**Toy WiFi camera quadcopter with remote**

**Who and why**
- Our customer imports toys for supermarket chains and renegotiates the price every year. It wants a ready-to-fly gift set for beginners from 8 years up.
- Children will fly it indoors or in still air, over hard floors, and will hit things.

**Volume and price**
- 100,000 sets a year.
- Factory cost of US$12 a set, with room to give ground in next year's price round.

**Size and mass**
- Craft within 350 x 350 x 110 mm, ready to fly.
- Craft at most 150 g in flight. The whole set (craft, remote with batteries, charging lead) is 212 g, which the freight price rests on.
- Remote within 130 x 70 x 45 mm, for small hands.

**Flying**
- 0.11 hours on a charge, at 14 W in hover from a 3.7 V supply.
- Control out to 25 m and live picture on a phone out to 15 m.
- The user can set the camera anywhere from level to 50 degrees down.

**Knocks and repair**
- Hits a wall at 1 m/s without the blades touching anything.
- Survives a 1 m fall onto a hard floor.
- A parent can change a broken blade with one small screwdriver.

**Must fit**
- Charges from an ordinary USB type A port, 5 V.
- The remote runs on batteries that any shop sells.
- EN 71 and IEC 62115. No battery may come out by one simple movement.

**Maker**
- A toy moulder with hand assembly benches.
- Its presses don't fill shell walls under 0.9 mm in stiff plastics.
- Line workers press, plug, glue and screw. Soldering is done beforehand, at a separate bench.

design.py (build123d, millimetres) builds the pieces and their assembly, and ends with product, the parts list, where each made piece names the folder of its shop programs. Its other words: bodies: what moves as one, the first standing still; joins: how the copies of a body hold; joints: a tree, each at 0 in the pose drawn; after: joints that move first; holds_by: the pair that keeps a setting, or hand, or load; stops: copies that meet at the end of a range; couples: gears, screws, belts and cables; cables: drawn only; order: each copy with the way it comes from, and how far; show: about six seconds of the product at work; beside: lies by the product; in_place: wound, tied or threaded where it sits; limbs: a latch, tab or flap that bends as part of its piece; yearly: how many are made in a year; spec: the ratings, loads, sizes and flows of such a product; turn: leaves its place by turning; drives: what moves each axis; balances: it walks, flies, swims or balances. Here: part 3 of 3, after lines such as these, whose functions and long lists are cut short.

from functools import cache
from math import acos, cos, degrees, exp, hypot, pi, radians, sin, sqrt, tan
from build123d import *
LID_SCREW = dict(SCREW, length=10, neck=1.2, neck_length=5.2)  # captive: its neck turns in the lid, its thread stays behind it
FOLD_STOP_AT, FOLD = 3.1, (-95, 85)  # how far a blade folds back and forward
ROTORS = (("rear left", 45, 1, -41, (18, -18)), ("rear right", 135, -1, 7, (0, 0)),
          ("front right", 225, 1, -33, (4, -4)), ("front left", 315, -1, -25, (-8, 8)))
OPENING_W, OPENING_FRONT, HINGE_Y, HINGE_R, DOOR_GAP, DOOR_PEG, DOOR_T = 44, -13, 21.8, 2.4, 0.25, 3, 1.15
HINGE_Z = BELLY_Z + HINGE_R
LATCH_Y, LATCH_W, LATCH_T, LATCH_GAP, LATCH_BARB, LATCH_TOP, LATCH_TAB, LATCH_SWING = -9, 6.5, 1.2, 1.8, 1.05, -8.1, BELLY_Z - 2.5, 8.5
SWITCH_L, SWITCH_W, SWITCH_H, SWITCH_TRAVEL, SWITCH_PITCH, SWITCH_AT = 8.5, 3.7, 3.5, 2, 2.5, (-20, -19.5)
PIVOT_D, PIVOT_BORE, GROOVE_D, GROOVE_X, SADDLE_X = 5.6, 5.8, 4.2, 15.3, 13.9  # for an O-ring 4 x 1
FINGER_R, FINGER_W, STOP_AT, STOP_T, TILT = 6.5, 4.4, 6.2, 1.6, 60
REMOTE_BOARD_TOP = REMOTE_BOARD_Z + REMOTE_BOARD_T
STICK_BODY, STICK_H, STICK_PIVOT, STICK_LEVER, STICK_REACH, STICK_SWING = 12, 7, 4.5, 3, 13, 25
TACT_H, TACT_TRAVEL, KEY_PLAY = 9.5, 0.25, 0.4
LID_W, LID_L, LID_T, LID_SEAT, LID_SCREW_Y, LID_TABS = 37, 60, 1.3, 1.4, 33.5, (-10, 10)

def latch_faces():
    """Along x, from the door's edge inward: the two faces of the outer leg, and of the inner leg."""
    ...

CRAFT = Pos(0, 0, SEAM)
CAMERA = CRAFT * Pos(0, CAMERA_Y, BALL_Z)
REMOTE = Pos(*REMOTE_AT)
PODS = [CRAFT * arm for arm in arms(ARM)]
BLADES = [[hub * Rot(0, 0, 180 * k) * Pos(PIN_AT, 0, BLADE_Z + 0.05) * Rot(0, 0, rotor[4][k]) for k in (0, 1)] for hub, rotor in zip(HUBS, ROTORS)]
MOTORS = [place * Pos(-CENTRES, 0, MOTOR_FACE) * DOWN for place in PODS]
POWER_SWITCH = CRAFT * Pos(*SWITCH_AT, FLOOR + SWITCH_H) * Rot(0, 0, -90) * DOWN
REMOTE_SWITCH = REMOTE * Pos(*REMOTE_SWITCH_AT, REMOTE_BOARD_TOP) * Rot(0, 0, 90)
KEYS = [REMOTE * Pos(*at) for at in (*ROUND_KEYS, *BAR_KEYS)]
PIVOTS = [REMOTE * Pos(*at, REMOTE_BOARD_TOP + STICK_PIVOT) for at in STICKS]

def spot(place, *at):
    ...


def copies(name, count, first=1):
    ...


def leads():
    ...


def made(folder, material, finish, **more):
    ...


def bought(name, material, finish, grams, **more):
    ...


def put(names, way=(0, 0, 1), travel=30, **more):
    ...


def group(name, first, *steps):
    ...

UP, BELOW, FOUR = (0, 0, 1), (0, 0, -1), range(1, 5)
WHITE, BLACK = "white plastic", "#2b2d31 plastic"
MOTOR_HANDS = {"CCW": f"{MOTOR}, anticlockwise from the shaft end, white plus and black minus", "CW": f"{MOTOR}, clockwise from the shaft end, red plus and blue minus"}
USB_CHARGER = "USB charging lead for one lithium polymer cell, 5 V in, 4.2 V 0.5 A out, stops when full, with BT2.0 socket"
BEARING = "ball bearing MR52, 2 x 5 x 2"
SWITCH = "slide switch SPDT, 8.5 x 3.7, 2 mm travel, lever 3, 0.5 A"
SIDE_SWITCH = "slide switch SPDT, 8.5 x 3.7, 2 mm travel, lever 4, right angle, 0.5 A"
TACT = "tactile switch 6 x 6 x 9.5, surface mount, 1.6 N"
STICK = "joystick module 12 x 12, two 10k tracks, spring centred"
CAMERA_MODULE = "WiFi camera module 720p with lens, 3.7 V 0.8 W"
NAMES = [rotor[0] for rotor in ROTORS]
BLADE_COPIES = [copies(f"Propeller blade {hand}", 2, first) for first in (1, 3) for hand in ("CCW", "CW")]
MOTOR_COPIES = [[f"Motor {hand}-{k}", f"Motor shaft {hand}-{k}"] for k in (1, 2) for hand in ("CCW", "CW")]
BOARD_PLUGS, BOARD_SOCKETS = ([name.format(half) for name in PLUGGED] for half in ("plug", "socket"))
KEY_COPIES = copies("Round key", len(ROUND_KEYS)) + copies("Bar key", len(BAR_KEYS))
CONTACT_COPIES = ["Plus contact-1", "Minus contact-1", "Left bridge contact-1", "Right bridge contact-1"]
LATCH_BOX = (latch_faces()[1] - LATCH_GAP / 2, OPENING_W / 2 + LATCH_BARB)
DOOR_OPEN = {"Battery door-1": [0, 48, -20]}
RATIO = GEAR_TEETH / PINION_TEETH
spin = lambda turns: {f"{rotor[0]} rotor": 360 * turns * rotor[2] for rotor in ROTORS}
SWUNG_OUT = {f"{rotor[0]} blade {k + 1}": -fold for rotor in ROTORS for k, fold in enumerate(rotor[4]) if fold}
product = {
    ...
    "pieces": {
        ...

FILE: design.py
        "Flight board": made("flight_board", "FR4", "green"),
        "Barometer pad": made("barometer_pad", "foam", "black foam"),
        "Light lens": made("light_lens", "PC", "clear"),
        "Motor carrier": made("motor_carrier", "ABS", WHITE),
        "Pinion": made("pinion", "PA6", "#e8e2cf plastic"),
        "Main gear": made("main_gear", "acetal (POM)", WHITE),
        "Rotor shaft": made("rotor_shaft", "stainless steel 304", "steel"),
        "Motor cover": made("motor_cover", "PP", WHITE),
        "Propeller hub": made("rotor_hub", "ABS", "#77746e plastic"),
        "Propeller blade CCW": made("blade_ccw", "PP", "#8d8b88 plastic"),  # both hands are smoke-tinted and half clear
        "Propeller blade CW": made("blade_cw", "PP", "#8d8b88 plastic"),
        "Hub cap": made("hub_cap", "ABS", "chrome"),
        "Guard": made("guard", "PP", WHITE),
        "Skid": made("skid", "PP", WHITE),
        "Camera bracket": made("camera_bracket", "ABS", WHITE),
        "Drum cap": made("drum_cap", "ABS", WHITE),
        "Camera front": made("camera_front", "ABS", WHITE),
        "Camera back": made("camera_back", "ABS", WHITE),
        "Remote bottom": made("remote_bottom", "ABS", BLACK),
        "Remote top": made("remote_top", "ABS", BLACK),
        "Remote board": made("remote_board", "FR4", "green"),
        "Stick cap": made("stick_cap", "ABS", "black plastic"),
        "Round key": made("round_key", "ABS", BLACK),
        "Bar key": made("bar_key", "ABS", BLACK),
        "Cell lid": made("cell_lid", "ABS", BLACK),
        "Battery": bought("lithium polymer pouch cell 802535, 3.7 V, 0.5 Ah, 25C, with protection board", "cell in aluminium foil", "aluminium", 13),
        "Battery socket": bought("BT2.0 socket, 2 pins at 2.0, 9 A", "pa6", WHITE, 0.2),
        "Battery plug": bought("BT2.0 plug, 2 pins at 2.0, 9 A", "pa6", WHITE, 0.2),
        "Power switch": bought(SWITCH, "zinc steel", "zinc steel", 0.24),
        "Power switch lever": bought(SWITCH, "pom", "black plastic", 0.04),
        "Motor socket": bought("JST EH socket B2B-EH-A, 2 pins, 3 A", "pa6", WHITE, 0.14),
        "Motor plug": bought("JST EH plug EHR-2, 2 pins, 3 A", "pa6", WHITE, 0.12),
        **{f"{name} socket": bought("PicoBlade socket 53047-0210, 2 pins, 1 A", "pa6", WHITE, 0.05) for name in ("Light", "Remote")},
        **{f"{name} plug": bought("PicoBlade plug 51021-0200, 2 pins, 1 A", "pa6", WHITE, 0.04) for name in ("Light", "Remote")},
        "Harness socket": bought("PicoBlade socket 53047-0510, 5 pins, 1 A", "pa6", WHITE, 0.1),
        "Harness plug": bought("PicoBlade plug 51021-0500, 5 pins, 1 A", "pa6", WHITE, 0.08),
        "Charger": bought(USB_CHARGER, "ABS and steel", "black plastic", 6),
        "Charger socket": bought(USB_CHARGER, "pa6", WHITE, 0.2),
        "Arm LED": {"bought": "LED 3", "finish": "clear"},
        **{f"Motor {hand}": bought(name, "steel, nickel plated", "nickel", 4.3) for hand, name in MOTOR_HANDS.items()},
        **{f"Motor shaft {hand}": bought(name, "stainless steel", "steel", 0.12) for hand, name in MOTOR_HANDS.items()},
        "Bearing outer ring": bought(BEARING, "bearing steel", "steel", 0.1),
        "Bearing inner ring": bought(BEARING, "bearing steel", "steel", 0.04),
        "Friction ring": {"bought": "ORING 4x1"},
        "Camera module": bought(CAMERA_MODULE, "FR4 and plastic", "black plastic", 2.6),
        "Camera lens": bought(CAMERA_MODULE, "glass", "#10182c plastic", 0.04),
        "Camera socket": bought("wire socket, 3 pins at 1.25, 1 A", "pa6", WHITE, 0.1),
        "Camera plug": bought("wire plug, 3 pins at 1.25, 1 A", "pa6", WHITE, 0.1),
        **{name: {"bought": "TAPPING 1.7x6"} for name in ("Shell screw", "Pod screw", "Remote screw", "Remote board screw")},
        "Lid screw": bought("captive tapping screw 1.7 x 10, pan head, neck 1.2 x 5.2", "zinc steel", "zinc steel", 0.2,
                            threads=[{"male": True, "d": LID_SCREW["d"], "pitch": -0.765, "from": [0, 0, -LID_SCREW["neck_length"]], "to": [0, 0, -LID_SCREW["length"]]}]),
        **{name: {"bought": "TAPPING 1.7x6", "finish": "blackened steel"} for name in ("Guard screw", "Camera screw")},
        **{name: {"bought": "TAPPING 1.4x4"} for name in ("Cover screw", "Bay screw", "Board screw", "Cap screw")},
        "Cross screw": {"bought": "TAPPING 1.2x6"},
        "Stick module": bought(STICK, "zinc steel", "zinc steel", 2.5),
        "Stick lever": bought(STICK, "pom", "black plastic", 0.2),
        "Key switch": bought(TACT, "pa6", "black plastic", 0.25),
        "Key switch button": bought(TACT, "pom", "grey plastic", 0.09),
        "Remote switch": bought(SIDE_SWITCH, "zinc steel", "zinc steel", 0.24),
        "Remote switch lever": bought(SIDE_SWITCH, "pom", "black plastic", 0.04),
        "Plus contact": bought("AAA battery contact plate, plus, with solder tab", "steel, nickel plated", "nickel", 0.3),
        "Minus contact": bought("AAA battery contact plate with spring, minus, with solder tab", "spring steel, nickel plated", "nickel", 0.4, flexible=True),
        "Left bridge contact": bought("AAA battery contact plate with spring, double, left", "spring steel, nickel plated", "nickel", 0.7, flexible=True),
        "Right bridge contact": bought("AAA battery contact plate with spring, double, right", "spring steel, nickel plated", "nickel", 0.7, flexible=True),
        "AAA cell": {"bought": "CELL AAA", "grams": 11},
    },
    "bodies": {
        "frame": ["Lower shell-1"],
        **{f"{name} rotor": [f"{piece}-{k}" for piece in ("Rotor shaft", "Main gear", "Propeller hub", "Hub cap", "Cross screw")]
           + copies("Cap screw", 2, 2 * k - 1) + copies("Bearing inner ring", 2, 2 * k - 1) for k, name in zip(FOUR, NAMES)},
        **{f"{name} motor": [shaft, f"Pinion-{k}"] for k, name, (_, shaft) in zip(FOUR, NAMES, MOTOR_COPIES)},
        **{f"{name} blade {k + 1}": [pair[k]] for name, pair in zip(NAMES, BLADE_COPIES) for k in (0, 1)},
        "camera": ["Camera front-1", "Camera back-1", "Camera module-1", "Camera lens-1", "Camera screw-1"],
        "door": ["Battery door-1"],
        "power switch": ["Power switch lever-1"],
        "remote switch": ["Remote switch lever-1"],
        **{f"stick {k}": [f"Stick lever-{k}", f"Stick cap-{k}"] for k in (1, 2)},
        **{f"key {k}": [cap, f"Key switch button-{k}"] for k, cap in enumerate(KEY_COPIES, 1)},
    },
    "joins": [
        *[[*pair, "press"] for k, (can, shaft) in zip(FOUR, MOTOR_COPIES)
          for pair in ((can, f"Motor carrier-{k}"), (f"Pinion-{k}", shaft), (f"Main gear-{k}", f"Rotor shaft-{k}"))],
        # Plugs are held by their contacts and detents, and pull out by hand
        *[[*pair, "press"] for pair in zip(BOARD_PLUGS, BOARD_SOCKETS)],
        ["Remote plug-1", "Remote socket-1", "press"],
        ["Battery plug-1", "Battery socket-1", "press"],
        ["Camera plug-1", "Camera socket-1", "press"],
        *[[f"Arm LED-{k}", f"Light lens-{k}", "glue"] for k in FOUR],
        *[[f"Bearing outer ring-{k}", f"Motor carrier-{(k + 1) // 2}", "press"] for k in range(1, 9)],
        *[[f"Bearing inner ring-{k}", f"Rotor shaft-{(k + 1) // 2}", "press"] for k in range(1, 9)],  # a push fit without interference
        *[[socket, "Flight board-1", "solder"] for socket in BOARD_SOCKETS],
        *[[f"Skid-{k}", "Lower shell-1", "snap"] for k in (1, 2)],
        ["Battery pad-1", "Battery bay-1", "glue"],
        ["Barometer pad-1", "Flight board-1", "glue"],
        ["Camera bracket-1", "Lower shell-1", "snap"],
        ["Drum cap-1", "Camera bracket-1", "glue"],
        *[[f"Stick cap-{k}", f"Stick lever-{k}", "press"] for k in (1, 2)],  # a loose one stays on, since its skirt is wider than the well
        *[[part, "Remote board-1", "solder"] for part in (*copies("Stick module", 2), *copies("Key switch", len(KEYS)), "Remote switch-1", "Remote socket-1")],
        *[[part, "Remote bottom-1", "press"] for part in CONTACT_COPIES],  # the tabs hold by barbs, which are not drawn
    ],
    "joints": [
        *[{"name": f"{name} rotor", "type": "hinge", "on": "frame", "moves": f"{name} rotor", "at": spot(place), "axis": UP} for name, place in zip(NAMES, PODS)],
        *[{"name": f"{name} motor", "type": "hinge", "on": "frame", "moves": f"{name} motor", "at": spot(place), "axis": UP} for name, place in zip(NAMES, MOTORS)],
        *[{"name": f"{name} blade {k + 1}", "type": "hinge", "on": f"{name} rotor", "moves": f"{name} blade {k + 1}", "at": spot(pair[k]), "axis": UP,
           "range": sorted(rotor[2] * limit - rotor[4][k] for limit in FOLD), "holds_by": "load"} for name, rotor, pair in zip(NAMES, ROTORS, BLADES) for k in (0, 1)],
        {"name": "camera tilt", "type": "hinge", "on": "frame", "moves": "camera", "at": spot(CAMERA, GROOVE_X, 0, 0), "axis": [1, 0, 0], "range": [0, TILT],
         "holds_by": ["Friction ring-1", "Camera back-1"]},
        {"name": "door", "type": "hinge", "on": "frame", "moves": "door", "at": spot(CRAFT, 0, HINGE_Y, HINGE_Z), "axis": [1, 0, 0], "range": [0, 97],
         "after": {"left latch": LATCH_SWING, "right latch": LATCH_SWING}, "holds_by": ["Battery door-1", "Lower shell-1"]},
        {"name": "power switch", "type": "slide", "on": "frame", "moves": "power switch", "at": spot(POWER_SWITCH), "axis": [0, -1, 0], "range": [0, SWITCH_TRAVEL]},
        {"name": "remote switch", "type": "slide", "on": "frame", "moves": "remote switch", "at": spot(REMOTE_SWITCH), "axis": [0, 1, 0], "range": [0, SWITCH_TRAVEL]},
        # Each stick is a sprung gimbal on two axes, and doesn't turn about its stem
        *[{"name": f"stick {k}", "type": "ball", "on": "frame", "moves": f"stick {k}", "at": spot(place), "axis": UP,
           "range": [-STICK_SWING, STICK_SWING], "holds_by": [f"Stick lever-{k}", f"Stick module-{k}"]}
          for k, place in enumerate(PIVOTS, 1)],
        *[{"name": f"key {k}", "type": "slide", "on": "frame", "moves": f"key {k}", "at": spot(place, 0, 0, REMOTE_BOARD_TOP + TACT_H), "axis": BELOW, "range": [0, TACT_TRAVEL],
           "holds_by": [f"Key switch button-{k}", f"Key switch-{k}"]} for k, place in enumerate(KEYS, 1)],
    ],
    "limbs": [{"name": f"{name} latch", "of": "Battery door-1",
               "box": [[side * LATCH_BOX[side < 0], LATCH_Y - LATCH_W / 2 - 0.5, LATCH_TAB - 0.5], [side * LATCH_BOX[side > 0], LATCH_Y + LATCH_W / 2 + 0.5, LATCH_TOP - LATCH_T]],
               "at": spot(CRAFT, side * (latch_faces()[0] - LATCH_T / 2), LATCH_Y, LATCH_TOP - LATCH_T), "axis": [0, side, 0], "range": [0, LATCH_SWING]} for name, side in (("left", 1), ("right", -1))],
    "stops": [{"joint": "camera tilt", "at": at, "between": [half, "Camera bracket-1"]} for at, half in ((0, "Camera back-1"), (TILT, "Camera front-1"))],
    "couples": [{"follows": f"{name} motor", "drive": f"{name} rotor", "ratio": -RATIO, "between": [f"Pinion-{k}", f"Main gear-{k}"]} for k, name in zip(FOUR, NAMES)],
    "drives": [{"joint": f"{name} rotor", "by": motor, "rated": 0.006, "peak": 0.008, "speed": 42000} for motor, name in zip(MOTOR_COPIES, NAMES)],
    "balances": True,
    "beside": ["Remote bottom-1", "Charger-1"],
    # Rails: VBAT, 3.7 V from the cell through its 9 A plug and a 22 AWG pigtail, 3.8 A in hover and 8.5 A at full throttle: motors, lights, voltage divider, switch.
    #   VSW, 3.7 V 0.27 A behind the switch: camera, regulator. +3V0, 3.0 V 50 mA from the regulator: controller, gyroscope, barometer, radio.
    #   Each motor (2 A at full throttle, 2.5 A peak): resettable fuse F1 to F4, transistor Q1 to Q4 with a 2 A flywheel diode, 3 A socket J1 to J4, two leads through its arm.
    #   A blocked motor would draw 7.4 A. The controller ramps the throttle, reads the cell's current at the shunt R17, and stops all rotors within 0.1 s
    #   when it exceeds what the throttle asks; if that fails, the motor's fuse (2.6 A hold, 5.2 A trip) opens. The cell's own protection opens at 15 A.
    #   Each light (15 mA): transistor Q5 and a resistor, socket J5 to J8, two leads through its arm.
    #   Belly harness, made on the bench: socket J10, pins 1 and 2 to the switch, 3 to 5 to the camera's socket (0.2 A) and on through its own lead.
    #   With the switch off the controller is unpowered, and the gates' resistors shut off motors and lights.
    #   The cell is charged outside the craft, from the USB lead. The pigtail and the aerials are soldered to the boards before these go in.
    #   Remote: 4.5 V 30 mA from three AAA cells through a plug, a diode and its switch to a 3.0 V regulator; sticks, keys and buzzer are on its board.
    #   Each board's aerial is a quarter-wave wire, open at its end. The camera's lead is knotted behind its notch in the ball; the knot is not drawn
    "cables": leads(),
    "order": [
        {"put": ["Lower shell-1"]},
        put("Battery door-1"),
        put(["Power switch-1", "Power switch lever-1"]),
        put("Camera socket-1"),
        group("board", "Flight board-1", put(BOARD_SOCKETS, UP, 10), put("Barometer pad-1", UP, 10)),
        # The board goes onto the bay on the bench, and its pigtail is laid into the open gap in the bay's front wall.
        group("bay", "Battery bay-1", put("Battery pad-1", BELOW, 15), put("@board"), put(copies("Board screw", 4))),
        put("@bay"),
        put(copies("Bay screw", 4)),
        put(copies("Light lens", 4)),
        put(copies("Arm LED", 4)),
        *[step for k, motor in zip(FOUR, MOTOR_COPIES) for step in (
            group(f"motor {k}", motor, put(f"Pinion-{k}", BELOW, 10)),
            group(f"drive {k}", f"Motor carrier-{k}", put([f"Bearing outer ring-{2 * k - 1}", f"Bearing inner ring-{2 * k - 1}"], UP, 10),
                  put([f"Bearing outer ring-{2 * k}", f"Bearing inner ring-{2 * k}"], BELOW, 10), put(f"@motor {k}")),
            put(f"@drive {k}"))],
        put(BOARD_PLUGS, UP, 15),
        put("Upper shell-1"),
        put(copies("Shell screw", 4) + copies("Pod screw", 8), BELOW),
        *[step for k in FOUR for step in (group(f"shaft {k}", f"Rotor shaft-{k}", put(f"Main gear-{k}", UP, 40)), put(f"@shaft {k}", BELOW, 40))],
        put(copies("Guard", 4)),
        put(copies("Guard screw", 4)),
        *[step for k, pair, rotor in zip(FOUR, BLADE_COPIES, ROTORS) for step in (
            group(f"propeller {k}", f"Propeller hub-{k}", put(pair, UP, 10), put(f"Hub cap-{k}", UP, 10), put(copies("Cap screw", 2, 2 * k - 1), UP, 10)),
            put(f"@propeller {k}"),
            put(f"Cross screw-{k}", (sin(radians(rotor[3])), -cos(radians(rotor[3])), 0), 12))],
        put(copies("Motor cover", 4), BELOW),

        put(copies("Cover screw", 8), BELOW),
        group("battery plug", "Battery socket-1", put("Battery plug-1", (-1, 0, 0), 10)),
        put("@battery plug", BELOW, 20, aside=DOOR_OPEN),
        put("Battery-1", BELOW, 20, aside=DOOR_OPEN),
        group("camera", "Camera bracket-1", put("Drum cap-1", (1, 0, 0), 10), {"put": ["Friction ring-1"], "in_place": "opened"}, put("Camera front-1", (0, -1, 0)),
              put(["Camera module-1", "Camera lens-1"], (0, 1, 0)), put("Camera back-1", (0, 1, 0)), put("Camera screw-1", (0, 1, 0))),
        put("@camera", BELOW),
        put("Camera plug-1", BELOW, 8),
        put(copies("Skid", 2), BELOW),
        group("remote board", "Remote board-1",
              *[put([f"Key switch-{k}", f"Key switch button-{k}"], UP, 10) for k in range(1, len(KEYS) + 1)],
              put(["Remote switch-1", "Remote switch lever-1"], UP, 10), put("Remote socket-1", BELOW, 10),
              *[put([f"Stick module-{k}", f"Stick lever-{k}"], UP, 15) for k in (1, 2)], put(copies("Stick cap", 2), UP, 15)),
        group("remote back", "Remote bottom-1", put(CONTACT_COPIES, BELOW, 20)),
        group("remote", "Remote top-1", put(KEY_COPIES, BELOW, 20), put("@remote board", BELOW), put(copies("Remote board screw", 4), BELOW, 10),
              put("Remote plug-1", BELOW, 10), put("@remote back", BELOW), put(copies("Remote screw", 4), BELOW), put(copies("AAA cell", 3), BELOW, 20),
              {"put": ["Cell lid-1"], "turn": {"at": spot(REMOTE, 0, -LID_L / 2, LID_SEAT / 2), "axis": [1, 0, 0], "angle": -10}, "path": [[0, 1.7, -0.3], [0, 1.7, -15]]},
              put("Lid screw-1", BELOW, 15)),
        put("@remote"),
        put(["Charger-1", "Charger socket-1"]),
    ],
    "show": [
        {"move": {"power switch": SWITCH_TRAVEL, "remote switch": SWITCH_TRAVEL}, "light": True, "seconds": 0.5},
        {"move": {**spin(1.5), **SWUNG_OUT, "stick 1.tilt": STICK_SWING}, "seconds": 1.5, "steady": True},
        {"move": {**spin(6), "camera tilt": TILT, "stick 2.lean": STICK_SWING}, "seconds": 2, "steady": True},
        {"move": {**spin(11), "camera tilt": 0, "stick 1.tilt": 0, "stick 2.lean": 0}, "seconds": 2, "steady": True},
    ],
    # With no ABS wall under 0.9 the craft weighs 133 g and the remote 98 g
    "spec": {"grams": 212, "volts": 3.7, "watts": 14, "run_hours": 0.11, "use": "toy"},
}
